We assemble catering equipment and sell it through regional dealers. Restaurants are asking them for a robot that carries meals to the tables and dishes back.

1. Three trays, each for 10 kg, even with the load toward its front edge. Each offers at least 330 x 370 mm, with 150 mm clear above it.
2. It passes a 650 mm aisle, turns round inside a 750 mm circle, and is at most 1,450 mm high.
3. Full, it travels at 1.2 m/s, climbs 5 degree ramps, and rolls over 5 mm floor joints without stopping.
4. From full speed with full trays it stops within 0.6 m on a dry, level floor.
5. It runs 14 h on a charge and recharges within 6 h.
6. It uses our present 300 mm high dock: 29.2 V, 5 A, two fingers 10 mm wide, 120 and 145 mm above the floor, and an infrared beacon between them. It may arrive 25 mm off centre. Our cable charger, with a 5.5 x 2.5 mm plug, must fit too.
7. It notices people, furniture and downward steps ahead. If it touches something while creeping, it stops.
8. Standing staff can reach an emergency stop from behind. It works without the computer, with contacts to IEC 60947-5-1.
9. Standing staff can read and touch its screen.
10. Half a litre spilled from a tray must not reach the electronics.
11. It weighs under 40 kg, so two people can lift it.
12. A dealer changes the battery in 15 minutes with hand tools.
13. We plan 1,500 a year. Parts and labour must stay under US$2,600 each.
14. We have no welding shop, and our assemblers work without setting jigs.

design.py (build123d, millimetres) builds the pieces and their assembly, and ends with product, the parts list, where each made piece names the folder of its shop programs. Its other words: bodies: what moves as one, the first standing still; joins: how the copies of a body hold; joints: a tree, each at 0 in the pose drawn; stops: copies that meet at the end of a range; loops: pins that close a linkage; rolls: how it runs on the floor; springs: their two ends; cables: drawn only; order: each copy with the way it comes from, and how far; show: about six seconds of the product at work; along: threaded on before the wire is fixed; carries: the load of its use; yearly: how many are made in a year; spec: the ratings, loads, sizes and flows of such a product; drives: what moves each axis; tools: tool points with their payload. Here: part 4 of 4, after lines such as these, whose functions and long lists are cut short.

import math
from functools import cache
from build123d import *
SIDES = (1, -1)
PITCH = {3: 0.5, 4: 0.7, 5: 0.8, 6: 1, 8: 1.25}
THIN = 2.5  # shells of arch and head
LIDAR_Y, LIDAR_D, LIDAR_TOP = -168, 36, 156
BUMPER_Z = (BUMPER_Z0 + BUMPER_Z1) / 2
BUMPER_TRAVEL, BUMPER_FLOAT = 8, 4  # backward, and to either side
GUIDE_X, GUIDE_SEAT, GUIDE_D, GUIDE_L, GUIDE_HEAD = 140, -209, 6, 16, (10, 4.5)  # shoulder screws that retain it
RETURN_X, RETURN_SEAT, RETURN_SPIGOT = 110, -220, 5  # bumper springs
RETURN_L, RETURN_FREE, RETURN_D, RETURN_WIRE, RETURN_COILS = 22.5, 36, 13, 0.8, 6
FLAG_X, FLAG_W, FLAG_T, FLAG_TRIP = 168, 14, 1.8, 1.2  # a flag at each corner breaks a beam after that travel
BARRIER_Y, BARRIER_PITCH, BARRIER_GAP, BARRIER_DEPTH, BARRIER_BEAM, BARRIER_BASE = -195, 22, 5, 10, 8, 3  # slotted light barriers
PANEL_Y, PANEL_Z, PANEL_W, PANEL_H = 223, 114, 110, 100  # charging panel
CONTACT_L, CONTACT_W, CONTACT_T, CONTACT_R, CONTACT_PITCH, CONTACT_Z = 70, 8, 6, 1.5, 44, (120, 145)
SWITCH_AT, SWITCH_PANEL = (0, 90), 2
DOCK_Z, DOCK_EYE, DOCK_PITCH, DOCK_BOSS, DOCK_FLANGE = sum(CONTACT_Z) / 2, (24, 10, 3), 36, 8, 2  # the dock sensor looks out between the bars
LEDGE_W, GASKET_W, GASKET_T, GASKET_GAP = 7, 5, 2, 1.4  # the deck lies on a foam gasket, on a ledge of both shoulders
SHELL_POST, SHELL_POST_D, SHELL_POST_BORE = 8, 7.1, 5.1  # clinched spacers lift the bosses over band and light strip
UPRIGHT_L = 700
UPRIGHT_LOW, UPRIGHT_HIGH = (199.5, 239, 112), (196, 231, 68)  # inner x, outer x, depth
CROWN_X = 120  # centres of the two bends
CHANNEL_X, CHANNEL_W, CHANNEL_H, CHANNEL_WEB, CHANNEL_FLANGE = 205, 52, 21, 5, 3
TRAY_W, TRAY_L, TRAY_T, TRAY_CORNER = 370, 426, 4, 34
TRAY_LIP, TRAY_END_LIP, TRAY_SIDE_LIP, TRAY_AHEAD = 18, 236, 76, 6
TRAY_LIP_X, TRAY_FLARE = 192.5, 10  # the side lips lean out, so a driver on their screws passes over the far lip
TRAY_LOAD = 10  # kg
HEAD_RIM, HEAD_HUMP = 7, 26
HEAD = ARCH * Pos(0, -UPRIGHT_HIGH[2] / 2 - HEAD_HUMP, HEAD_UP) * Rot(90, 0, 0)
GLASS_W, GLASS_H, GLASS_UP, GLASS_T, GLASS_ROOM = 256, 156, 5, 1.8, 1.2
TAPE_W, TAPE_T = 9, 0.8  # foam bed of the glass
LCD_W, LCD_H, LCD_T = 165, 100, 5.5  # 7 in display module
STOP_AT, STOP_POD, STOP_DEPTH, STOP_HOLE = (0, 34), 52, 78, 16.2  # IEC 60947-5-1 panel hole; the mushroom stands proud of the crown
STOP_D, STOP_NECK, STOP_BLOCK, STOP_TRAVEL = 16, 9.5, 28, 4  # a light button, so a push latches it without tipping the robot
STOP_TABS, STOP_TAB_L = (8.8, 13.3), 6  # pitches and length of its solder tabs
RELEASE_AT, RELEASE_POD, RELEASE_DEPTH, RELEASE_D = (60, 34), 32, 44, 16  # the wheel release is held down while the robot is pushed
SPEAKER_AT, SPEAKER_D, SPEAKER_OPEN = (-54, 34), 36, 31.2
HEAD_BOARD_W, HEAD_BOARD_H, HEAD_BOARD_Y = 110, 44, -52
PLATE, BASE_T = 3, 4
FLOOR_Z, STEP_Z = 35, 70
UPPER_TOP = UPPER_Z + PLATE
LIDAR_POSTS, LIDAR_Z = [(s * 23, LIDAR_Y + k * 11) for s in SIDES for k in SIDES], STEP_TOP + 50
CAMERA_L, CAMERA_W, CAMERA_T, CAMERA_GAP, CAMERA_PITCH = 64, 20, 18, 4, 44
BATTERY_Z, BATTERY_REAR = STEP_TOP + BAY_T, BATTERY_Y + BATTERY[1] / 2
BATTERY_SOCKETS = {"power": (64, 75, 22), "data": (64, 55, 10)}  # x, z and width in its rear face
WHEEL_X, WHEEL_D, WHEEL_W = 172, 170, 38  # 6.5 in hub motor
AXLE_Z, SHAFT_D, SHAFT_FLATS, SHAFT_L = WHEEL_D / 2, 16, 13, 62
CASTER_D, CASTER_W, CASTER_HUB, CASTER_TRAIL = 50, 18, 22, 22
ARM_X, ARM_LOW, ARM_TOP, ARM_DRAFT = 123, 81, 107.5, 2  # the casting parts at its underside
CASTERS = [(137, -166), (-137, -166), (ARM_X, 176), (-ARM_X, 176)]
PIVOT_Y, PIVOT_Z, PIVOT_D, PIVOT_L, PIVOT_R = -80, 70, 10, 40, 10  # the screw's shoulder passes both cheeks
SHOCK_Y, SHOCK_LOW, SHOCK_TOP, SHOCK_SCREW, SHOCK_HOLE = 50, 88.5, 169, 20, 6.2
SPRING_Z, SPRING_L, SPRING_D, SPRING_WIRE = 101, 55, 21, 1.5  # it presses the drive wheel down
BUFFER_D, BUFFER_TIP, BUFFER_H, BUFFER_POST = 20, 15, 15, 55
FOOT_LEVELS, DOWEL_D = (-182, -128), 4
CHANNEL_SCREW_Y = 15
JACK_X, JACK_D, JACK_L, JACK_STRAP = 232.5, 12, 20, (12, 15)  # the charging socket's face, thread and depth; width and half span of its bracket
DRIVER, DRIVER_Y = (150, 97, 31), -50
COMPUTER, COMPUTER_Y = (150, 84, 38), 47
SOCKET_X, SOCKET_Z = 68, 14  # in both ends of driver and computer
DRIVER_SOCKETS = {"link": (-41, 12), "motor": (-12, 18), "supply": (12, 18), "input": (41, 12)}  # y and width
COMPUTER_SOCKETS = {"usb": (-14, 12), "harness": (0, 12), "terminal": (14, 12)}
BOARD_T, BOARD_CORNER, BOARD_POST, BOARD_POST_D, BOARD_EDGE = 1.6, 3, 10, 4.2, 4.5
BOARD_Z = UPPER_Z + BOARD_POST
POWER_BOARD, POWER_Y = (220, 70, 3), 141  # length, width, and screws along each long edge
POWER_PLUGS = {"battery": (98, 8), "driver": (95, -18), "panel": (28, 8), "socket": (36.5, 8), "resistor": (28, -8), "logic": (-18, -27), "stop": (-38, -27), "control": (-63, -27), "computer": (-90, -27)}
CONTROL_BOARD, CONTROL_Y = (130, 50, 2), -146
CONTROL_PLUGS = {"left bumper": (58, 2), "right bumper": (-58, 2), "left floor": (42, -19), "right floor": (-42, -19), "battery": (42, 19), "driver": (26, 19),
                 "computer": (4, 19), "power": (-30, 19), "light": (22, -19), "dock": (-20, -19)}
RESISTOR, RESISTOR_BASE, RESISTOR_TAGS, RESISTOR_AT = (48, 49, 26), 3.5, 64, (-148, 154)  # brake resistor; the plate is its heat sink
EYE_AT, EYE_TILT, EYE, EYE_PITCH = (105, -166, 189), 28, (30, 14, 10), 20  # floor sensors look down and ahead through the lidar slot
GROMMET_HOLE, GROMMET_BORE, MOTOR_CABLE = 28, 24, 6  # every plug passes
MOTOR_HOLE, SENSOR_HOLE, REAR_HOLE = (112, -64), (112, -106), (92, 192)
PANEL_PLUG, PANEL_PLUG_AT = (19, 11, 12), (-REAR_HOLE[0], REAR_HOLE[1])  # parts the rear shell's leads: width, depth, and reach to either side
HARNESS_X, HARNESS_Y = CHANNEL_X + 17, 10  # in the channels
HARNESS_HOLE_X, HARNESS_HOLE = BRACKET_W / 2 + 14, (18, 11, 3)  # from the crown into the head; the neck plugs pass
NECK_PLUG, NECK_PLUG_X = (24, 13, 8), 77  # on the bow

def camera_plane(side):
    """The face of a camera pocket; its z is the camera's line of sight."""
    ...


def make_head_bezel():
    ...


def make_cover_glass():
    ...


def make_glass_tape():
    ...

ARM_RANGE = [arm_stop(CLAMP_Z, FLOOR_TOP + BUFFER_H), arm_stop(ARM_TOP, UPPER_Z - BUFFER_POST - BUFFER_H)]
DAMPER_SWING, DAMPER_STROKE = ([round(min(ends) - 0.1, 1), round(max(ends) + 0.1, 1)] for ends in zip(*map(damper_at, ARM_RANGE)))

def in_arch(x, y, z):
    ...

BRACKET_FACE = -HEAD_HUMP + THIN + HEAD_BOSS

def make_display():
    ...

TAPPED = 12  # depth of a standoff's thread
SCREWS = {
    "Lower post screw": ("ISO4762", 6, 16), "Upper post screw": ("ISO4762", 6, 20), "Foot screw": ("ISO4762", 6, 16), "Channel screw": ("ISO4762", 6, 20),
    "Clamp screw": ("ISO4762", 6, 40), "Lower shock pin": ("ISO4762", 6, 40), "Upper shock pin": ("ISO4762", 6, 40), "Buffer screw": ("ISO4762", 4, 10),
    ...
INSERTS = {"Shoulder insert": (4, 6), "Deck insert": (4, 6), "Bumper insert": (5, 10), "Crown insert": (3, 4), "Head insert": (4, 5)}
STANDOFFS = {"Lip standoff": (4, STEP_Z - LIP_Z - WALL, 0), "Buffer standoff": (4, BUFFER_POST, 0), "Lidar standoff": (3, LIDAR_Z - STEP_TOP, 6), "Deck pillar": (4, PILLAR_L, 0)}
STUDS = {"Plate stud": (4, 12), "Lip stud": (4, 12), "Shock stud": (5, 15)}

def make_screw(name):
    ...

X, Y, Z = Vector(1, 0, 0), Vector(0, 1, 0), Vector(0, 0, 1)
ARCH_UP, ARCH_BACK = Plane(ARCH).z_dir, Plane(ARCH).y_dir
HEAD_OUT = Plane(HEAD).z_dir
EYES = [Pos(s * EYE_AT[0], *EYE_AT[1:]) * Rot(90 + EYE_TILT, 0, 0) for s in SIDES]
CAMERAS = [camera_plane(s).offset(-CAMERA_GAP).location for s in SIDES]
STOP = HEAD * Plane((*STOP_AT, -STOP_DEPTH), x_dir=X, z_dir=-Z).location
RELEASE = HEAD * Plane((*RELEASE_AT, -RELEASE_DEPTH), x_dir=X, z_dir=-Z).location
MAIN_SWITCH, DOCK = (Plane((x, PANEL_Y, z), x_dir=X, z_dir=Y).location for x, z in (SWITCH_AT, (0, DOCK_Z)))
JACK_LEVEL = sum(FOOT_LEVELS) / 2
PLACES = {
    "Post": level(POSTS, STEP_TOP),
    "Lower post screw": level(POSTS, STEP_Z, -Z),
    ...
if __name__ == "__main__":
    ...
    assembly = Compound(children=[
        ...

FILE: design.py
        HEAD * make_head_bezel(),  # Head bezel-1
        HEAD * make_glass_tape(),  # Glass tape-1
        HEAD * make_cover_glass(),  # Cover glass-1
        HEAD * make_display(),  # Display-1
        *[place * part for part in [make_screw("Head screw")] for place in PLACES["Head screw"]],  # Head screw
    ])


# ---------------------------------------------------------------- product

GREY, DARK, ZINC = "#8e8f91 paint", "#3c3f42 plastic", "zinc steel"
STEEL, SHEET = "mild steel S235", "aluminium 5052-H32"
MADE = {
    "Bottom plate": (STEEL, ZINC), "Pivot bracket": (STEEL, ZINC), "Shock bracket": (STEEL, ZINC), "Left suspension arm": ("aluminium A356", "aluminium"),
    "Camera bracket": ("steel DC01", ZINC), "Arch foot": (STEEL, ZINC), "Head bracket": (STEEL, ZINC),
    "Upper plate": (SHEET, "aluminium"), "Battery bay": (SHEET, "aluminium"), "Tray": (SHEET, "#3c3f42 paint"),
    "Post": ("aluminium 6061-T6", "aluminium"), "Right suspension arm": ("aluminium A356", "aluminium"), "Clamp cap": ("aluminium 6061-T6", "aluminium"),
    "Left channel": ("aluminium 6063-T6", "aluminium"), "Right channel": ("aluminium 6063-T6", "aluminium"), "Crown bow": ("aluminium 6061-T4", "aluminium"),
    "Tray seat": ("aluminium A380", "#3c3f42 paint"), "Bumper spring": ("stainless steel 304", "stainless steel"), "Charge contact": ("brass C360", "nickel"),
    "Cowl": ("ABS", DARK), "Bumper": ("PC-ABS", DARK), "Rear shell": ("ABS", DARK), "Rear shoulder": ("ABS", DARK), "Band": ("ABS", "#c99a78 paint"),
    "Front diffuser": ("PC", "#fdf8c8 plastic"), "Left diffuser": ("PC", "#fdf8c8 plastic"), "Right diffuser": ("PC", "#fdf8c8 plastic"),
    "Front shoulder": ("ABS", GREY), "Deck": ("ABS", GREY), "Left cover": ("ABS", GREY), "Side strip": ("ABS", "#5b5c5e paint"),
    "Crown front": ("ABS", GREY), "Crown rear": ("ABS", GREY), "Head bezel": ("PC-ABS", GREY), "Head back": ("PC-ABS", GREY),
    "Camera window": ("acrylic", "black plastic"), "Power board": ("FR4", "green"), "Control board": ("FR4", "green"),
    "Floor bracket": ("steel DC01", ZINC), "Socket bracket": ("steel DC01", ZINC), "Right cover": ("ABS", GREY),
    "Horn seal": ("foam", "black"), "Port lid": ("TPE", "#8e8f91 plastic"),
}


def thread(male, d, start, end, x=0, pitch=None):
    return {"male": male, "d": d, "pitch": pitch or PITCH[d], "from": [x, 0, start], "to": [x, 0, end]}


def bought(name, material, finish, grams, *threads, **more):
    return {"bought": name, "material": material, "finish": finish, "grams": grams, **({"threads": list(threads)} if threads else {}), **more}


MOTOR = "brushless hub motor 6.5 in, 24 V 150 W, 6.5 N m, with encoder, IP54"
CASTER = "swivel castor, stem or bolt hole 50 x 18, M8 x 15, 40 kg"
DAMPER = "coil-over oil damper, complete with its spring of 0.8 N/mm and 70 free, eyes of 6, 94 between them when out, stroke 28"
LIDAR = "time-of-flight lidar with brushless scan motor, 25 m, 5 V 1.5 W"
STOP_BUTTON = f"mushroom emergency stop switch for a {STOP_HOLE} hole, head 30, twist release, 2 NC, 20 N to press"
ROCKER = "snap-in rocker switch for a 23 hole, on-off, 16 A"
PUSH = "panel push button 16 mm, momentary, flush, 3 A"
JACK_NAME = "panel-mount DC power socket 5.5 x 2.5, M12, 30 V 10 A"
BOUGHT = {
    "Motor stator": bought(MOTOR, "steel", "steel", 1450),
    "Motor encoder": bought(MOTOR, "FR4", "green", 20),
    "Motor rotor": bought(MOTOR, "aluminium", "black paint", 950),
    "Motor cover": bought(MOTOR, "aluminium", "black paint", 200),
    "Motor bearing": bought(MOTOR, "steel", "steel", 39),
    "Motor tyre": bought(MOTOR, "rubber", "black rubber", 480),
    "Caster head": bought(CASTER, "steel", ZINC, 34, thread(True, 8, 0, 15)),
    "Caster fork": bought(CASTER, "steel", "blackened steel", 57),
    "Caster wheel": bought(CASTER, "rubber", "dark grey rubber", 32),
    "Damper body": bought(DAMPER, "aluminium", "black anodised aluminium", 30),
    "Damper rod": bought(DAMPER, "steel", "steel", 30),
    "Suspension spring": bought(DAMPER, "spring steel", ZINC, 9),
    "Bush": bought("flanged plain bush 10 x 12 x 7, flange 18, plastic", "pa6", "dark grey plastic", 0.6),
    "Pivot bolt": bought(f"shoulder screw {PIVOT_D} x {PIVOT_L}, M8, ISO 7379, 12.9", "alloy steel 12.9", "blackened steel", 39, thread(True, 8, -2.8, -13)),
    "Guide bolt": bought("shoulder screw 6 x 16, M5, ISO 7379, 12.9", "alloy steel 12.9", "blackened steel", 7, thread(True, 5, -2, -9.5)),
    "Buffer": bought(f"screw-on rubber foot {BUFFER_D} x {BUFFER_H} with steel washer, screw hole M4", "rubber", "black rubber", 5),
    "Battery": bought("LiFePO4 battery pack 25.6 V 20 Ah with protection board, thermistor, CAN charge gauge, handle and mounting ears", "ABS", "black plastic", 5000),
    "Brake resistor": bought("aluminium-housed wire-wound resistor 1 ohm, 75 W on a heat sink", "aluminium", "aluminium", 90),
    "Bumper sensor": bought("slotted light barrier, gap 5, 5 V, open collector that conducts while the beam is clear, with socket", "pbt", "black plastic", 2),
    "Floor sensor": bought("multi-zone time-of-flight distance sensor, field 45 x 30 degrees, CAN, 5 V 0.3 W", "PC", "black plastic", 5, *(thread(False, 3, -EYE[2], 6 - EYE[2], s * EYE_PITCH / 2) for s in SIDES)),
    "Dock sensor": bought("multi-zone time-of-flight distance sensor with infrared beacon receiver, field 60 x 45 degrees, CAN, 5 V 0.3 W", "PC", "black plastic", 6),
    "Panel plug": bought("keyed snap-in panel connector, socket and plug, 8 poles, 13 A", "pa6", "white plastic", 6),
    "Neck plug": bought("keyed inline connector, socket and plug, 8 poles, 5 A, on a self-adhesive clip", "pa6", "black plastic", 3),
    "Deck gasket": bought(f"self-adhesive closed-cell EPDM foam tape {GASKET_W} x {GASKET_T}", "foam", "black", 1.5),
    "Deck magnet": bought("neodymium pot magnet 16 x 4.5 with stud M4 x 8, 75 N", "steel", ZINC, 7.5, thread(True, 4, 0, -8)),
    "Deck striker": bought("steel counter plate for a pot magnet, 18 x 2, with stud M4 x 6", "steel", ZINC, 4.5, thread(True, 4, 0, -6)),
    "Depth camera": bought("depth camera module, USB, 5 V 1.5 W", "aluminium", "black anodised aluminium", 45, *(thread(False, 3, -CAMERA_T, 6 - CAMERA_T, s * CAMERA_PITCH / 2) for s in SIDES)),
    "Lidar base": bought(LIDAR, "PC", "black plastic", 32),
    "Lidar rotor": bought(LIDAR, "PC", "black plastic", 6),
    "Lidar head": bought(LIDAR, "PC", "black plastic", 12),
    "Grommet": bought(f"nylon snap grommet for a {GROMMET_HOLE} mm hole, bore {GROMMET_BORE}, 3 mm panel", "pa6", "black plastic", 1.6),
    "Cable grip": bought(f"split strain relief grommet for a {GROMMET_HOLE} mm hole, cable {MOTOR_CABLE}, 3 mm panel", "pa6", "black plastic", 5),
    "Motor driver": bought("two-channel servo driver for hub motors, 24 V, 15 A a channel, CAN, with a logic supply of its own and two quick-stop inputs", "aluminium", "black anodised aluminium", 430),
    "Computer": bought("fanless ARM navigation computer, 12 V 6 W", "aluminium", "aluminium", 520),
    "Light strip": bought("side-emitting LED strip 5 V 2 W, warm white, self-adhesive", "silicone", "white", 16),
    "Contact sleeve": bought("round spacer M3 x 2.5, bore 3.2, outside 5, brass", "brass", "nickel", 0.25),
    "Ring terminal": bought("bare crimp lug M3, 1.5 mm2", "copper", "tin", 0.5),
    "Main switch": bought(ROCKER, "pa6", "black plastic", 6),
    "Main rocker": bought(ROCKER, "PC", "black plastic", 2.5),
    "Release body": bought(PUSH, "stainless steel 304", "stainless steel", 13.7, thread(True, RELEASE_D, 0, -15, pitch=1)),
    "Release button": bought(PUSH, "stainless steel 304", "stainless steel", 2.3),
    "Release nut": bought(PUSH, "brass", "nickel", 2.4, thread(False, RELEASE_D, -2, -5, pitch=1)),
    "Charge socket": bought(JACK_NAME, "brass", "nickel", 6, thread(True, JACK_D, 0, -9, pitch=1)),
    "Charge nut": bought(JACK_NAME, "brass", "nickel", 1, thread(False, JACK_D, 0, 2, pitch=1)),
    "Shell spacer": bought(f"self-clinching standoff {SHELL_POST_BORE} clear x {SHELL_POST}, steel", "steel", ZINC, 1.3),
    "Head computer": bought("display computer board with Wi-Fi and audio amplifier, 12 V 3 W", "FR4", "green", 45),
    "Speaker": bought("mylar loudspeaker 36, 8 ohm, 0.5 W", "steel", ZINC, 9),
    "Stop body": bought(STOP_BUTTON, "pa6", "yellow plastic", 5, thread(True, STOP_D, -STOP_NECK, -0.5, pitch=1)),
    "Stop head": bought(STOP_BUTTON, "pa6", "red plastic", 6),
    "Stop nut": bought(STOP_BUTTON, "pa6", "grey plastic", 1.5, thread(False, STOP_D, -THIN - 4, -THIN, pitch=1)),
    "Stop contacts": bought(STOP_BUTTON, "pa6", "grey plastic", 5),
    "Cover glass": bought(f"toughened cover glass {GLASS_W} x {GLASS_H} x {GLASS_T}, smoked", "glass", "#3c3f42 plastic", 175),
    "Glass tape": bought(f"double-sided acrylic foam tape {TAPE_W} x {TAPE_T}", "foam", "black", 3.5),
    "Display": bought("7 in touch display module, 1024 x 600, 2 W", "glass", "black", 130),
    "Board standoff": {"bought": f"STANDOFF M3x{BOARD_POST}"},
    "Caster nut": {"bought": "ISO7040 M8"},
    "Pivot nut": {"bought": "ISO7040 M8"},
    "Pivot washer": {"bought": "ISO7089 M8"},
    "Shock nut": {"bought": "ISO7040 M6"},
    "Foot nut": {"bought": "ISO7040 M6"},
    "Channel nut": {"bought": "ISO7040 M6"},
    "Bracket nut": {"bought": "ISO7040 M5"},
    "Unit nut": {"bought": "ISO10511 M4"},
    "Band nut": {"bought": "CLINCH M3"},
    "Bay nut": {"bought": "CLINCH M4"},
    "Tray nut": {"bought": "CLINCH M5"},
    **{name: {"bought": f"ISO2338 {DOWEL_D}x{PLATE + CHANNEL_WEB}"} for name in ("Channel dowel", "Pivot dowel")},
    "Deck seal": {"bought": "NYLON M4"},
    **{name: {"bought": f"STUD M{d}x{length}"} for name, (d, length) in STUDS.items()},
    **{name: {"bought": f"{standard} {'' if standard == 'TAPPING' else 'M'}{d}x{length}"} for name, (standard, d, length) in SCREWS.items()},
    **{name: {"bought": f"INSERT M{d}x{length}"} for name, (d, length) in INSERTS.items()},
    **{name: bought(f"male-female hexagon standoff M{d} x {length} + {stud}, brass" if stud else f"hexagon standoff M{d} x {length}, female-female, brass", "brass", "brass", round(length * d * d / 48, 1),
                    thread(True, d, -0.75, -stud) if stud else thread(False, d, 0, TAPPED), thread(False, d, length, length - TAPPED)) for name, (d, length, stud) in STANDOFFS.items()},
}

SIDE_NAMES = list(zip((1, 2), SIDES, ("left", "right")))
CASTER_NAMES = list(zip((1, 2, 3, 4), CASTERS, ("front left", "front right", "rear left", "rear right")))


def copies(name, first=1, last=None):
    return [f"{name}-{n}" for n in range(first, (last or len(PLACES[name])) + 1)]


def share(name, n, of=2):
    """The copies that belong to side n, or to the nth of several like places."""
    count = len(PLACES[name]) // of
    return copies(name, (n - 1) * count + 1, n * count)


def xyz(point):
    return [round(v, 3) for v in point]


def stator(n):
    return [f"Motor stator-{n}", f"Motor encoder-{n}"]


def wheel(n):
    return [f"Motor rotor-{n}", f"Motor cover-{n}", f"Motor tyre-{n}", *share("Motor bearing", n)]


def hinge(name, on, moves, point, axis, **more):
    return {"name": name, "type": "hinge", "on": on, "moves": moves, "at": xyz(point), "axis": xyz(axis), **more}


def slide(name, on, moves, point, axis, travel, **more):
    return {"name": name, "type": "slide", "on": on, "moves": moves, "at": xyz(point), "axis": xyz(axis), "range": travel, **more}


BODIES = {"frame": ["Bottom plate-1"], "bumper": ["Bumper-1", *copies("Bumper insert"), *copies("Guide bolt")], "scanner": ["Lidar rotor-1", "Lidar head-1"],
          "stop": ["Stop head-1"], "rocker": ["Main rocker-1"], "release": ["Release button-1"]}
JOINTS = [
    slide("bumper", "frame", "bumper", (0, GUIDE_SEAT, BUMPER_Z), Y, [0, BUMPER_TRAVEL]),
    hinge("lidar", "frame", "scanner", (0, LIDAR_Y, LIDAR_Z + 9), Z),
    slide("stop", "frame", "stop", STOP.position, HEAD_OUT, [0, STOP_TRAVEL], holds_by=["Stop head-1", "Stop body-1"]),
    hinge("main switch", "frame", "rocker", MAIN_SWITCH.position, -X, range=[0, 20], holds_by=["Main rocker-1", "Main switch-1"]),
    slide("release", "frame", "release", RELEASE.position, HEAD_OUT, [0, 2.5]),
]
STOPS = [{"joint": "bumper", "at": 0, "between": ["Guide bolt-1", "Cowl-1"]}, {"joint": "bumper", "at": BUMPER_TRAVEL, "between": ["Bumper-1", "Cowl-1"]}]
LOOPS, SPRINGS = [], []
DRIVES = [{"joint": "lidar", "by": ["Lidar base-1", "Lidar rotor-1"], "rated": 0.005, "peak": 0.01, "speed": 3600}]
for n, s, side in SIDE_NAMES:
    x, arm = s * ARM_X, f"{side.title()} suspension arm-1"
    BODIES[f"{side} arm"] = [arm, *(f"{name}-{n}" for name in ("Clamp cap", "Lower shock pin", "Shock nut", "Caster head")), *share("Bush", n), *share("Clamp screw", n), *stator(n)]
    BODIES[f"{side} wheel"] = wheel(n)
    BODIES[f"{side} damper"] = [f"Damper body-{n}", f"Suspension spring-{n}"]
    BODIES[f"{side} damper rod"] = [f"Damper rod-{n}"]
    JOINTS += [
        hinge(f"{side} suspension", "frame", f"{side} arm", (x, PIVOT_Y, PIVOT_Z), X, range=ARM_RANGE),
        hinge(f"{side} wheel", f"{side} arm", f"{side} wheel", (s * WHEEL_X, 0, AXLE_Z), X),
        hinge(f"{side} damper", "frame", f"{side} damper", (x, SHOCK_Y, SHOCK_TOP), X, range=DAMPER_SWING),
        slide(f"{side} damper rod", f"{side} damper", f"{side} damper rod", (x, SHOCK_Y, SPRING_Z + SPRING_L / 2), Z, DAMPER_STROKE),
    ]
    STOPS += [{"joint": f"{side} suspension", "at": ARM_RANGE[0], "between": [f"Clamp cap-{n}", f"Buffer-{n}"]},
              {"joint": f"{side} suspension", "at": ARM_RANGE[1], "between": [arm, f"Buffer-{n + 2}"]}]
    LOOPS.append({"between": [f"{side} damper rod", f"{side} arm"], "at": [x, SHOCK_Y, SHOCK_LOW], "axis": [1, 0, 0]})
    SPRINGS += [{"copy": f"Suspension spring-{n}", "from": [f"{side} damper rod", [x, SHOCK_Y, SPRING_Z]], "to": [f"{side} damper", [x, SHOCK_Y, SPRING_Z + SPRING_L]]},
                {"copy": f"Bumper spring-{n}", "from": ["frame", [s * RETURN_X, RETURN_SEAT, BUMPER_Z]], "to": ["bumper", [s * RETURN_X, RETURN_SEAT - RETURN_L, BUMPER_Z]]}]
    DRIVES.append({"joint": f"{side} wheel", "by": [f"Motor stator-{n}", f"Motor rotor-{n}"], "rated": 6.5, "peak": 13, "speed": 810})
for n, (x, y), place in CASTER_NAMES:
    BODIES[f"{place} fork"] = [f"Caster fork-{n}"]
    BODIES[f"{place} caster"] = [f"Caster wheel-{n}"]
    JOINTS += [hinge(f"{place} swivel", "frame" if y > 0 else f"{place.split()[1]} arm", f"{place} fork", (x, y, STEP_Z - 5), Z),
               hinge(f"{place} caster", f"{place} fork", f"{place} caster", (x, y - CASTER_TRAIL, CASTER_D / 2), X)]

JOINS = [
    *[[bush, f"{side.title()} suspension arm-1", "press"] for n, _, side in SIDE_NAMES for bush in share("Bush", n)],
    *[[dowel, "Bottom plate-1", "press"] for dowel in copies("Pivot dowel")],
    *[[grommet, "Upper plate-1", "snap"] for grommet in copies("Grommet") + copies("Cable grip") + ["Panel plug-1"]],
    # Clinched: the sheet flows into an undercut behind a toothed head
    *[[part, "Upper plate-1", "press"] for name in ("Board standoff", "Plate stud", "Shock stud", "Shell spacer", "Band nut") for part in copies(name)],
    *[[stud, "Bottom plate-1", "press"] for stud in copies("Lip stud")],
    *[[part, f"{side.title()} channel-1", "press"] for n, _, side in SIDE_NAMES for part in share("Tray nut", n) + share("Channel dowel", n)],
    *[[nut, "Battery bay-1", "press"] for nut in copies("Bay nut")],
    # Knurled inserts, melted in hot
    *[[nut, host, "press"] for n, host in ((1, "Front shoulder-1"), (2, "Rear shoulder-1")) for nut in share("Shoulder insert", n)],
    *[[nut, host, "press"] for name, host in (("Bumper insert", "Bumper-1"), ("Deck insert", "Deck-1"), ("Crown insert", "Crown front-1"), ("Head insert", "Head back-1")) for nut in copies(name)],
    *[[striker, magnet, "magnet"] for striker, magnet in zip(copies("Deck striker"), copies("Deck magnet"))],
    # Gasket, clips, light strip and the glass's tape are self-adhesive
    ["Deck gasket-1", "Deck-1", "glue"], *[[plug, "Crown bow-1", "glue"] for plug in copies("Neck plug")],
    *[[f"Horn seal-{n}", f"{side.title()} channel-1", "glue"] for n, _, side in SIDE_NAMES],  # so they stay when the shoulder is drawn off
    *[[window, "Cowl-1", "glue"] for window in copies("Camera window")],
    *[[f"{which} diffuser-1", "Band-1", "glue"] for which in ("Front", "Left", "Right")],
    ["Light strip-1", "Upper plate-1", "glue"], ["Speaker-1", "Head back-1", "glue"],
    ["Glass tape-1", "Head bezel-1", "glue"], ["Cover glass-1", "Glass tape-1", "glue"], ["Display-1", "Cover glass-1", "glue"],
    ["Main switch-1", "Rear shell-1", "snap"], ["Port lid-1", "Front shoulder-1", "snap"],
]


# ---------------------------------------------------------------- order of assembly


def put(names, way=None, travel=40):
    step = {"put": [names] if isinstance(names, str) else names}
    return {**step, "from": xyz(way), "travel": travel} if way else step


def group(name, *steps):
    return {"group": name, "steps": list(steps)}


def caster(n):
    return [f"Caster {part}-{n}" for part in ("head", "fork", "wheel")]


def arm_steps(n, s, side):
    return [
        group(f"{side} rocker",
              put(f"{side.title()} suspension arm-1"), put(f"Bush-{2 * n - 1}", X, 10), put(f"Bush-{2 * n}", -X, 10),
              put([f"{name}-{n}" for name in ("Damper rod", "Suspension spring", "Damper body")], Z, 20), put(f"Lower shock pin-{n}", X * s, 45), put(f"Shock nut-{n}", X * -s, 15)),
        put(f"@{side} rocker", Z, 60), put(f"Pivot bolt-{n}", X * s, 60), put(f"Pivot washer-{n}", X * -s, 15), put(f"Pivot nut-{n}", X * -s, 15),
        put(stator(n) + wheel(n), X * s, 50), put(f"Clamp cap-{n}", X * -s, 35), put(share("Clamp screw", n), Z, 45), put(caster(n), -Z, 25),
    ]


def eye_steps(n, s, side):
    sight = Plane(EYES[n - 1]).z_dir
    return [group(f"{side} eye", put(f"Floor bracket-{n}"), put(f"Floor sensor-{n}", sight, 20), put(share("Floor sensor screw", n), -sight, 8)), put(f"@{side} eye", Z, 20)]


def camera_steps(n, s, side):
    return [
        group(f"{side} camera", put(f"Camera bracket-{n}"), put(f"Depth camera-{n}", camera_plane(s).z_dir, 20), put(share("Camera screw", n), -camera_plane(s).z_dir, 8)),
        put(f"@{side} camera", Z, 60), put(share("Mount screw", n), Z, 15),
    ]


def upright_steps(n, s, side):
    socket = [group("socket", put("Socket bracket-1"), put("Charge socket-1", X, 25), put("Charge nut-1", -X, 25)), put("@socket", X, 20)] if s > 0 else []
    return [
        group(f"{side} upright",
              put(f"{side.title()} channel-1"), put(share("Tray nut", n), X * s, 20), put(share("Channel dowel", n), X * -s, 10),
              put(f"Arch foot-{n}", X * -s, 20), put(share("Channel screw", n), X * -s, 25), *socket, put(share("Channel nut", n), X * s, 20)),
        put(f"@{side} upright", Z, 60), put(share("Upper post screw", n) + share("Foot screw", n), Z, 25), put(share("Foot nut", n), -Z, 12),
    ]


def cover_steps(n, s, side):
    *lower, top = share("Strip screw", n)
    return [put(f"Side strip-{n}", X * s, 35), put(top, X * -s, 30), put(f"{side.title()} cover-1", X * -s, 40), put(lower, X * -s, 30),
            put(share("Tray seat", n), X * -s, 15), put(share("Seat screw", n), X * -s, 40)]


def tray_steps(n, s, side):
    return [put(share("Tray screw", n), (X * -s).rotate(Axis.Y, s * TRAY_FLARE), 25)]


def both_sides(steps):
    return [step for names in SIDE_NAMES for step in steps(*names)]


ORDER = [
    put("Bottom plate-1"),
    put(copies("Lip stud"), Z, 15), put(copies("Lip standoff"), -Z, 15), *[put(caster(n), -Z, 25) for n in (3, 4)], put(copies("Caster nut"), Z, 20),
    put(copies("Pivot dowel"), Z, 15), put(copies("Pivot bracket"), Z), put(copies("Bracket screw"), Z), put(share("Buffer", 1), Z), put(share("Buffer screw", 1), Z, 25),
    *both_sides(arm_steps),
    group("bay", put("Battery bay-1"), put(copies("Bay nut"), -Y, 10)), put("@bay", Z, 120), put(copies("Bay screw"), Z, 15),
    *both_sides(camera_steps),
    put(copies("Lidar standoff"), Z, 15), put(["Lidar base-1", "Lidar rotor-1", "Lidar head-1"], Z, 20), put(copies("Lidar screw"), Z, 15),
    put(copies("Post"), Z, 20), put(copies("Lower post screw"), -Z, 20),
    group("upper deck",
          put("Upper plate-1"), put(copies("Board standoff") + copies("Shell spacer") + copies("Plate stud")[:-2], -Z, 15),
          put(copies("Plate stud")[-2:] + copies("Shock stud") + copies("Band nut"), Z, 20),
          put(copies("Grommet") + ["Panel plug-1"], Z, 20), put("Band-1", -Z, 20), put(copies("Band screw"), -Z, 15),
          put(copies("Shock bracket"), -Z, 15), put(copies("Bracket nut"), -Z, 15),
          put(copies("Buffer standoff"), -Z, 15), put(share("Buffer", 2), -Z, 10), put(share("Buffer screw", 2), -Z, 25)),
    put("@upper deck", Z, 80), put(copies("Cable grip"), Z, 10),
    *[step for n, s, _ in SIDE_NAMES for step in (put(f"Upper shock pin-{n}", X * s, 45), put(f"Shock nut-{n + 2}", X * -s, 15))],
    *both_sides(upright_steps),
    *both_sides(eye_steps),
    put(["Motor driver-1", "Computer-1", "Brake resistor-1", "Power board-1", "Control board-1", "Light strip-1"], Z, 30), put(copies("Unit nut") + copies("Board screw"), Z, 15),
    put([f"{which} diffuser-1" for which in ("Front", "Left", "Right")], Z, 15), put(copies("Deck pillar"), Z, 15), put(copies("Deck magnet"), Z, 15),
    put(copies("Horn seal"), ARCH_UP, UPRIGHT_L),
    put("Crown bow-1", ARCH_UP, 90), *[put(share("Bow screw", n), X * s, 25) for n, s, _ in SIDE_NAMES], put(copies("Neck plug"), ARCH_UP, 15),
    *both_sides(cover_steps),
    group("crown front", put("Crown front-1"), put(copies("Crown insert"), ARCH_BACK, 10)),
    put("@crown front", -ARCH_BACK, 40),
    group("head",
          put("Head back-1"), put(copies("Head insert"), HEAD_OUT, 10), put(["Stop body-1", "Stop head-1"], -HEAD_OUT, 20), put("Stop nut-1", HEAD_OUT, 70),
          put(["Release body-1", "Release button-1"], -HEAD_OUT, 40), put("Release nut-1", HEAD_OUT, 50),
          put("Stop contacts-1", HEAD_OUT, 60), put(["Speaker-1", "Head computer-1"], HEAD_OUT, 25), put(copies("Head board screw"), HEAD_OUT, 15),
          put("Head bracket-1", HEAD_OUT, 70), put(copies("Head bracket screw"), HEAD_OUT, 15),
          group("screen", put("Cover glass-1"), put(["Display-1", "Glass tape-1"], -HEAD_OUT, 15), put("Head bezel-1", -HEAD_OUT, 20)),
          put("@screen", HEAD_OUT, 100), put(copies("Head screw"), -HEAD_OUT, 15)),
    put("@head", HEAD_OUT, 70), put(copies("Neck screw"), -ARCH_UP, 20), put("Crown rear-1", ARCH_BACK, 60), put(copies("Crown screw"), ARCH_BACK, 60),
    group("front shoulder", put("Front shoulder-1"), put(share("Shoulder insert", 1), -Z, 10)),
    put("@front shoulder", -Y, 300), put("Port lid-1", X, 10),
    group("rear shoulder", put("Rear shoulder-1"), put(share("Shoulder insert", 2), -Z, 10)),
    put("@rear shoulder", Y, 230), put(copies("Shell screw"), -Z, 20),
    group("front",
          put("Cowl-1"), *[put(f"Camera window-{n}", camera_plane(s).z_dir, 10) for n, s, _ in SIDE_NAMES], put(copies("Bumper spring"), -Y, 25),
          group("bumper", put("Bumper-1"), put(copies("Bumper insert"), Y, 15)), put("@bumper", -Y, 180), put(copies("Guide bolt"), Y, 35),
          put(copies("Bumper sensor"), Y, 20), put(copies("Bumper sensor screw"), Y, 15)),
    put("@front", -Y, 260),
    put("Battery-1", Y, 330), put(copies("Battery screw"), Y, 15),
    group("rear",
          put("Rear shell-1"), put(copies("Charge contact"), Y, 10), put(["Main switch-1", "Main rocker-1"], Y, 30),
          put(copies("Contact sleeve"), -Y, 10), put(copies("Ring terminal"), -Y, 35), put(copies("Contact screw"), -Y, 15),
          put("Dock sensor-1", -Y, 20), put(copies("Dock sensor screw"), -Y, 15)),
    put("@rear", Y, 260), put(copies("Lip screw"), -Z, 15),
    group("deck", put("Deck-1"), put(copies("Deck insert"), -Z, 10), put(copies("Deck striker"), -Z, 10), put("Deck gasket-1", -Z, 40)),
    put("@deck", Z, 60), put(copies("Deck seal"), Z, 40), put(copies("Deck screw"), Z, 45),
    {"put": copies("Tray"), "path": [xyz(Z * TRAY_LIP), xyz(Y * -280)]}, *both_sides(tray_steps),
]


# ---------------------------------------------------------------- cables


def cable(d, *corners, finish="black rubber", start=("frame", 0)):
    """A cable along straight runs between corners, each rounded to over three diameters; start: the body that carries its first points, and how many."""
    line = [Vector(*corner) for corner in corners]
    ways = [(b - a).normalized() for a, b in zip(line, line[1:])]
    points = [(line[0], ways[0])]
    for corner, a, b in zip(line[1:], ways, ways[1:]):
        reach = max(3.3 * d * math.tan(math.radians(a.get_angle(b)) / 2), d)
        points += [(corner - a * reach, a), (corner + b * reach, b)]
    points.append((line[-1], ways[-1]))
    return {"d": d, "finish": finish, "through": [[start[0] if k < start[1] else "frame", xyz(point), xyz(way)] for k, (point, way) in enumerate(points)]}


LOW, HIGH = UPPER_TOP + SOCKET_Z, UPPER_TOP + 50  # heights at which cables run over the upper plate


def plug(name, z=HIGH):
    """A socket on one of the two boards, and the corner above it."""
    board, socket = name.split(": ")
    (x, y), shift = (POWER_PLUGS[socket], POWER_Y) if board == "power" else (CONTROL_PLUGS[socket], CONTROL_Y)
    return [(x, y + shift, BOARD_Z + BOARD_T), (x, y + shift, z)]


def socket(name, side, lead):
    """A socket in an end of the driver or the computer, and the corner in front of it."""
    unit, which = name.split(": ")
    y = DRIVER_Y + DRIVER_SOCKETS[which][0] if unit == "driver" else COMPUTER_Y + COMPUTER_SOCKETS[which][0]
    return [(side * SOCKET_X, y, LOW), (side * (SOCKET_X + lead), y, LOW)]


def riser(hole, side, dx, dy, z0, z1):
    """Straight up through a grommet, off its middle."""
    return [(side * (hole[0] + dx), hole[1] + dy, z) for z in (z0, z1)]


def in_head(x, y, z):
    return (HEAD * Pos(x, y, z)).position


def up_the_arch(side):
    """Over the foot, round the channel's flange, up the channel and over the bow to its neck plug."""
    r = HARNESS_X - CROWN_X
    steps = [math.radians(a) for a in (15, 45, 75)]
    bend = [(CROWN_X + r / math.cos(steps[0]) * math.cos(a), HARNESS_Y, UPRIGHT_L + r / math.cos(steps[0]) * math.sin(a)) for a in steps]
    corners = [(HARNESS_X + 9, 112, -122), (HARNESS_X + 9, HARNESS_Y, -108), (HARNESS_X + 9, HARNESS_Y, -80), (HARNESS_X, HARNESS_Y, -50), *bend,
               (NECK_PLUG_X + NECK_PLUG[0] / 2, HARNESS_Y, UPRIGHT_L + r)]
    return [in_arch(side * x, y, z) for x, y, z in corners]


def into_the_head(side):
    """From a neck plug forward through the crown."""
    top = UPRIGHT_L + HARNESS_X - CROWN_X
    corners = [(NECK_PLUG_X - NECK_PLUG[0] / 2, HARNESS_Y, top), (HARNESS_HOLE_X, HARNESS_Y, top), (HARNESS_HOLE_X, -UPRIGHT_HIGH[2] / 2 - HEAD_HUMP + 15, top - 1)]
    return [in_arch(side * x, y, z) for x, y, z in corners]


def motor_cable(s, side):
    end = WHEEL_X - SHAFT_L
    return cable(MOTOR_CABLE, (s * end, 0, AXLE_Z), (s * (end - 21), 0, AXLE_Z), (s * (end - 21), -48, AXLE_Z), (s * (end - 21), -55, AXLE_Z + 40),
                 *riser(MOTOR_HOLE, s, 0, 0, 155, LOW), socket("driver: motor", s, 0)[0], start=(f"{side} arm", 3))


def camera_cable(s, camera):
    ends = [(camera * Pos(s * (CAMERA_L / 2 + out), 0, -CAMERA_T / 2 - 3)).position for out in (0, 16)]
    return cable(4, *ends, *riser(SENSOR_HOLE, s, 3, 1, 132, LOW + 16), (s * 122, -20, LOW + 16), *socket("computer: usb", s, 48)[::-1])


def bumper_cable(s, side):
    x, y = s * FLAG_X, BARRIER_Y + BARRIER_BASE + 7
    return cable(2.5, (x, y, BUMPER_Z + 1), (x, y + 22, BUMPER_Z + 1), *riser(SENSOR_HOLE, s, -3, -6, 140, HIGH - 12), *plug(f"control: {side} bumper", HIGH - 12)[::-1])


def floor_cable(s, side, eye):
    ends = [(eye * Pos(-s * (EYE[0] / 2 + out), 0, -EYE[2] / 2)).position for out in (0, 14)]
    return cable(3, *ends, (s * 66, ends[1].Y, HIGH - 12), *plug(f"control: {side} floor", HIGH - 12)[::-1])


def battery_lead(socket, out):
    """A socket of the pack, and the corner behind it."""
    x, z, _ = BATTERY_SOCKETS[socket]
    return [(x, BATTERY_REAR + 8 + y, BATTERY_Z + z) for y in (0, out)]


def panel_lead(d, start, loop, dx, dy, **more):
    """From the rear shell to the panel plug, with a loop of slack for taking the shell off."""
    x, y, z = PANEL_PLUG_AT[0] + dx, PANEL_PLUG_AT[1] + dy, start[-1][2]
    return cable(d, *start, (start[-1][0], loop, z), (x, loop, max(z, 115)), (x, y, max(z, 115)), (x, y, UPPER_TOP - PLATE / 2 - PANEL_PLUG[2]), **more)


def over_panel_plug(dx, z):
    """A lead's end on top of the panel plug, and the corner above it."""
    return [(PANEL_PLUG_AT[0] + dx, PANEL_PLUG_AT[1], height) for height in (UPPER_TOP - PLATE / 2 + PANEL_PLUG[2], z)]


def charge_wire(z, loop, dy, finish):
    x, y = -CONTACT_PITCH / 2 - 14, PANEL_Y - THIN - 2
    return panel_lead(2.5, [(x, y, z), (x - 9, y, z)], loop, -6, dy, finish=finish)


def resistor_wire(end, finish):
    x, y, z = RESISTOR_AT[0], RESISTOR_AT[1] + end * RESISTOR_TAGS / 2, UPPER_TOP + RESISTOR[2] / 2
    return cable(2.5, *(Vector(*point) + Y * (2.75 * end) for point in plug("power: resistor", HIGH - 4)), (x + 30, y, HIGH - 8), (x + 20, y, z), (x, y, z), finish=finish)

def socket_lead():
    """From the charging socket round the channel's flange, under the head harness."""
    x, out = JACK_X - JACK_L + 1, HARNESS_X + 8
    corners = [(x, CHANNEL_SCREW_Y, JACK_LEVEL), (x, -6, JACK_LEVEL), (out, -6, JACK_LEVEL + 22), (out, 126, JACK_LEVEL + 22)]
    return cable(3.5, *(in_arch(*corner) for corner in corners), (150, 150, HIGH + 12), *plug("power: socket", HIGH + 16)[::-1])


def release_wire(end, finish):
    """From a tag of the release button to the stop button, where one is fed and the other joins the stop harness."""
    x, y, z = RELEASE_AT[0] + 4 * end, STOP_AT[1] + end * STOP_TABS[1] / 2, 33 - RELEASE_DEPTH
    corners = [(x, RELEASE_AT[1] + 1.4 * end, z), (x, y, z), (STOP_TABS[0] / 2, y, z), (STOP_TABS[0] / 2, y, STOP_BLOCK + STOP_TAB_L - STOP_DEPTH)]
    return cable(1.2, *(in_head(*corner) for corner in corners), finish=finish)


def speaker_wire(off, finish):
    corners = [(SPEAKER_AT[0], SPEAKER_AT[1] - 12, -20.5), (-58, 6, -15), (-58, -16 + off, -14), (-36, -20 + off, -14), (-36, HEAD_BOARD_Y + 20, -14)]
    return cable(1.2, *(in_head(x + off, y, z) for x, y, z in corners), finish=finish)


# Rails:
#   Pack, 25.6 V (29.2 full), 21 A peak: battery, battery cable (XT60, 4 mm2), 25 A fuse on the power board.
#   Motor rail, 25.6 V, 19 A peak (2 x 13 N m at 1.2 m/s): from the fuse through two 40 A relays in series and the supply cable (XT60, 4 mm2) to the driver.
#     The one at the driver closes first, and charges it through 22 ohm; the other then bridges that resistor. The rail is measured behind each, so a welded contact is found.
#   Switched, 25.6 V, 1.2 A: 5 A fuse, panel harness, main switch and back; it feeds the converters, the stop contacts and the driver's logic.
#   12 V, 1.5 A of 3: converter on the power board, for the computer, which feeds cameras, lidar and head.
#   5 V, 0.7 A of 3: converter on the power board, for light strip, floor, dock and bumper sensors and the control board, which makes its own 3.3 V.
#   Charge, 29.2 V, 5 A: two contact bars, red and black wire, panel harness, a diode on the power board, fuse, battery. The bars' voltage tells that it has docked.
#     Away from a dock: the socket behind the lid in the flank, its lead (XT30), and a diode of its own. While either way is live, the robot doesn't drive.
#   Ground meets the chassis at one plated screw hole of the power board. No two plugs of different jobs are alike on a board.
#   Mean draw 31.8 W: 18.8 W of electronics through the converters at 88%, 1.9 W of coils, 1.5 W of driver logic and 7 W of driving; 90% of the pack lasts 14.5 h.
# Loads and inputs:
#   Hub motors and their encoders: the driver's two channels, by the motor cables (three phases and encoder cores). They brake electrically, and have no friction brake.
#   Stop button: two NC contacts in the stop harness. Each feeds one quick-stop input of the driver, by the logic cable, and one relay's coil, which a capacitor holds up for a second.
#     So the driver brakes at once and then shorts the windings, and both relays cut the motor rail without the computer. The control board reads the button too.
#   Brake resistor: across the driver's supply whenever the relays are off; no switch lies in its path.
#   Wheel release: the driver frees the windings only while this button is held. It is fed from behind a stop contact, by the stop harness, so the stop overrides it.
#   Bumper sensors, floor sensors, light strip and the battery's gauge: the control board, which commands the driver by CAN.
#   Dock sensor: the control board, by the panel plug. It finds the dock's beacon and watches the way while the robot backs on.
#   Depth cameras: the computer, by USB. Lidar: the computer, by its harness (5 V and serial). Head computer: the computer, by the head harness (12 V and network).
#   Display and loudspeaker: the head computer.
CABLES = [
    *[motor_cable(s, side) for _, s, side in SIDE_NAMES],
    *[camera_cable(s, camera) for s, camera in zip(SIDES, CAMERAS)],
    *[bumper_cable(s, side) for _, s, side in SIDE_NAMES],
    *[floor_cable(s, side, eye) for (_, s, side), eye in zip(SIDE_NAMES, EYES)],
    cable(6, *battery_lead("power", 50), *riser(REAR_HOLE, 1, 3, 2, BATTERY_Z + BATTERY_SOCKETS["power"][1], HIGH), *plug("power: battery")[::-1]),
    cable(3, *battery_lead("data", 60), *riser(REAR_HOLE, 1, -6, -3, BATTERY_Z + BATTERY_SOCKETS["data"][1], HIGH + 2), (46, 60, HIGH + 16), *plug("control: battery", HIGH + 8)[::-1]),
    panel_lead(4, [(SWITCH_AT[0], PANEL_Y - 25, SWITCH_AT[1])], 122, 6, 2),
    panel_lead(3.5, [(0, PANEL_Y - THIN - DOCK_BOSS - DOCK_FLANGE - 4, DOCK_Z)], 131, 0, -2),
    charge_wire(CONTACT_Z[1], 140, -3, "red plastic"), charge_wire(CONTACT_Z[0], 150, 3, "black plastic"),
    cable(6, *over_panel_plug(4, HIGH), *plug("power: panel", HIGH + 6)[::-1]),
    cable(3.5, *over_panel_plug(-5, HIGH - 16), (-58, 90, HIGH - 8), (-52, -110, HIGH - 12), *plug("control: dock", HIGH - 14)[::-1]),
    socket_lead(),
    resistor_wire(1, "red plastic"), resistor_wire(-1, "black plastic"),
    cable(4, *plug("power: logic", HIGH - 2), (-106, 70, HIGH), (-106, 10, LOW + 22), *socket("driver: input", -1, 38)[::-1]),
    cable(6, *plug("power: driver"), (104, 80, HIGH), (104, -5, LOW + 26), *socket("driver: supply", 1, 36)[::-1]),
    cable(4, *plug("power: computer", HIGH - 10), (-90, 86, HIGH - 10), *socket("computer: terminal", -1, 22)[::-1]),
    cable(5, *plug("power: control", HIGH + 6), (-36, -60, HIGH + 6), *plug("control: power", HIGH + 6)[::-1]),
    cable(3.5, *plug("control: driver", HIGH - 10), (88, -126, HIGH - 18), *socket("driver: link", 1, 20)[::-1]),
    cable(3.5, *plug("control: computer", HIGH + 10), (20, 40, HIGH + 10), (88, 92, HIGH - 6), *socket("computer: terminal", 1, 20)[::-1]),
    cable(2.5, *plug("control: light", HIGH - 18), (40, -184, HIGH - 22), (50, -190, UPPER_TOP + 3), (50, -210, UPPER_TOP + 3)),
    cable(3.5, (0, LIDAR_Y + 19, LIDAR_Z + 6), (0, -122, LIDAR_Z + 6), *riser(SENSOR_HOLE, -1, -4, 4, LIDAR_Z + 14, LOW + 24), (-132, -20, LOW + 24), *socket("computer: harness", -1, 62)[::-1]),
    cable(5, *socket("computer: harness", 1, 88), (165, 96, HIGH + 10), *up_the_arch(1)),
    cable(5, *into_the_head(1), in_head(HARNESS_HOLE_X - 6, HEAD_BOARD_Y + 20, BRACKET_FACE + 5)),
    cable(4.5, *plug("power: stop", HIGH + 14), *up_the_arch(-1)),
    cable(4.5, *into_the_head(-1), in_head(-HARNESS_HOLE_X, STOP_AT[1], -11), *(in_head(-STOP_TABS[0] / 2, STOP_AT[1], z) for z in (-11, STOP_BLOCK - STOP_DEPTH))),
    release_wire(1, "red plastic"), release_wire(-1, "white plastic"),
    speaker_wire(1.5, "red plastic"), speaker_wire(-1.5, "black plastic"),
    # The display's flat cable is folded back on itself, so the screen lifts 100 while it is plugged in
    cable(0.4, *(in_head(0, y, z) for y, z in ((-40, -GLASS_T - LCD_T), (-40, -9), (24, -9), (24, -12.5), (-22, -12.5), (-26, -15.5), (HEAD_BOARD_Y + 20, -15.5))), finish="white plastic"),
]

SWIVELLED = {f"{place} swivel": 180 for _, _, place in CASTER_NAMES}

product = {
    "name": "Restaurant delivery robot",
    "yearly": 1500,
    "pieces": {**{name: {"folder": name.lower().replace(" ", "_"), "material": material, "finish": finish} for name, (material, finish) in MADE.items()}, **BOUGHT},
    "bodies": BODIES,
    "joins": JOINS,
    "joints": JOINTS,
    "stops": STOPS,
    "loops": LOOPS,
    "springs": SPRINGS,
    "drives": DRIVES,
    "rolls": {"along": [0, -1, 0], "wheels": [[f"{side} wheel", f"Motor tyre-{n}"] for n, _, side in SIDE_NAMES] + [[f"{place} caster", f"Caster wheel-{n}"] for n, _, place in CASTER_NAMES]},
    "tools": [{"on": f"Tray-{n}", "at": xyz(place.position + Z * TRAY_T), "payload_kg": TRAY_LOAD} for n, place in enumerate(PLACES["Tray"], 1)],
    "carries": [{"on": [tray], "newtons": 10 * TRAY_LOAD} for tray in copies("Tray")],
    "cables": CABLES,
    "order": ORDER,
    "show": [
        {"light": True, "seconds": 0.5},
        {"move": {"roll": -200, "lidar": 720}, "seconds": 1.2},
        {"move": {**SWIVELLED, "roll": -140, "lidar": 1080}, "seconds": 0.8},
        {"move": {"roll": 620, "lidar": 2520}, "seconds": 2.5},
        {"move": {"bumper": BUMPER_TRAVEL, "lidar": 2880}, "seconds": 0.5},
        {"move": {"bumper": 0, "roll": 580, "lidar": 3240}, "seconds": 0.5},
    ],
    "spec": {"size": [515, 523, 1286], "grams": 35000, "volts": 25.6, "run_hours": 14,
             "loads": [{"on": "Tray-3", "newtons": 10 * TRAY_LOAD, "way": [0, 0, -1], "at": xyz(PLACES["Tray"][2].position + Vector(0, 60 - TRAY_L / 2, TRAY_T))}]},
}
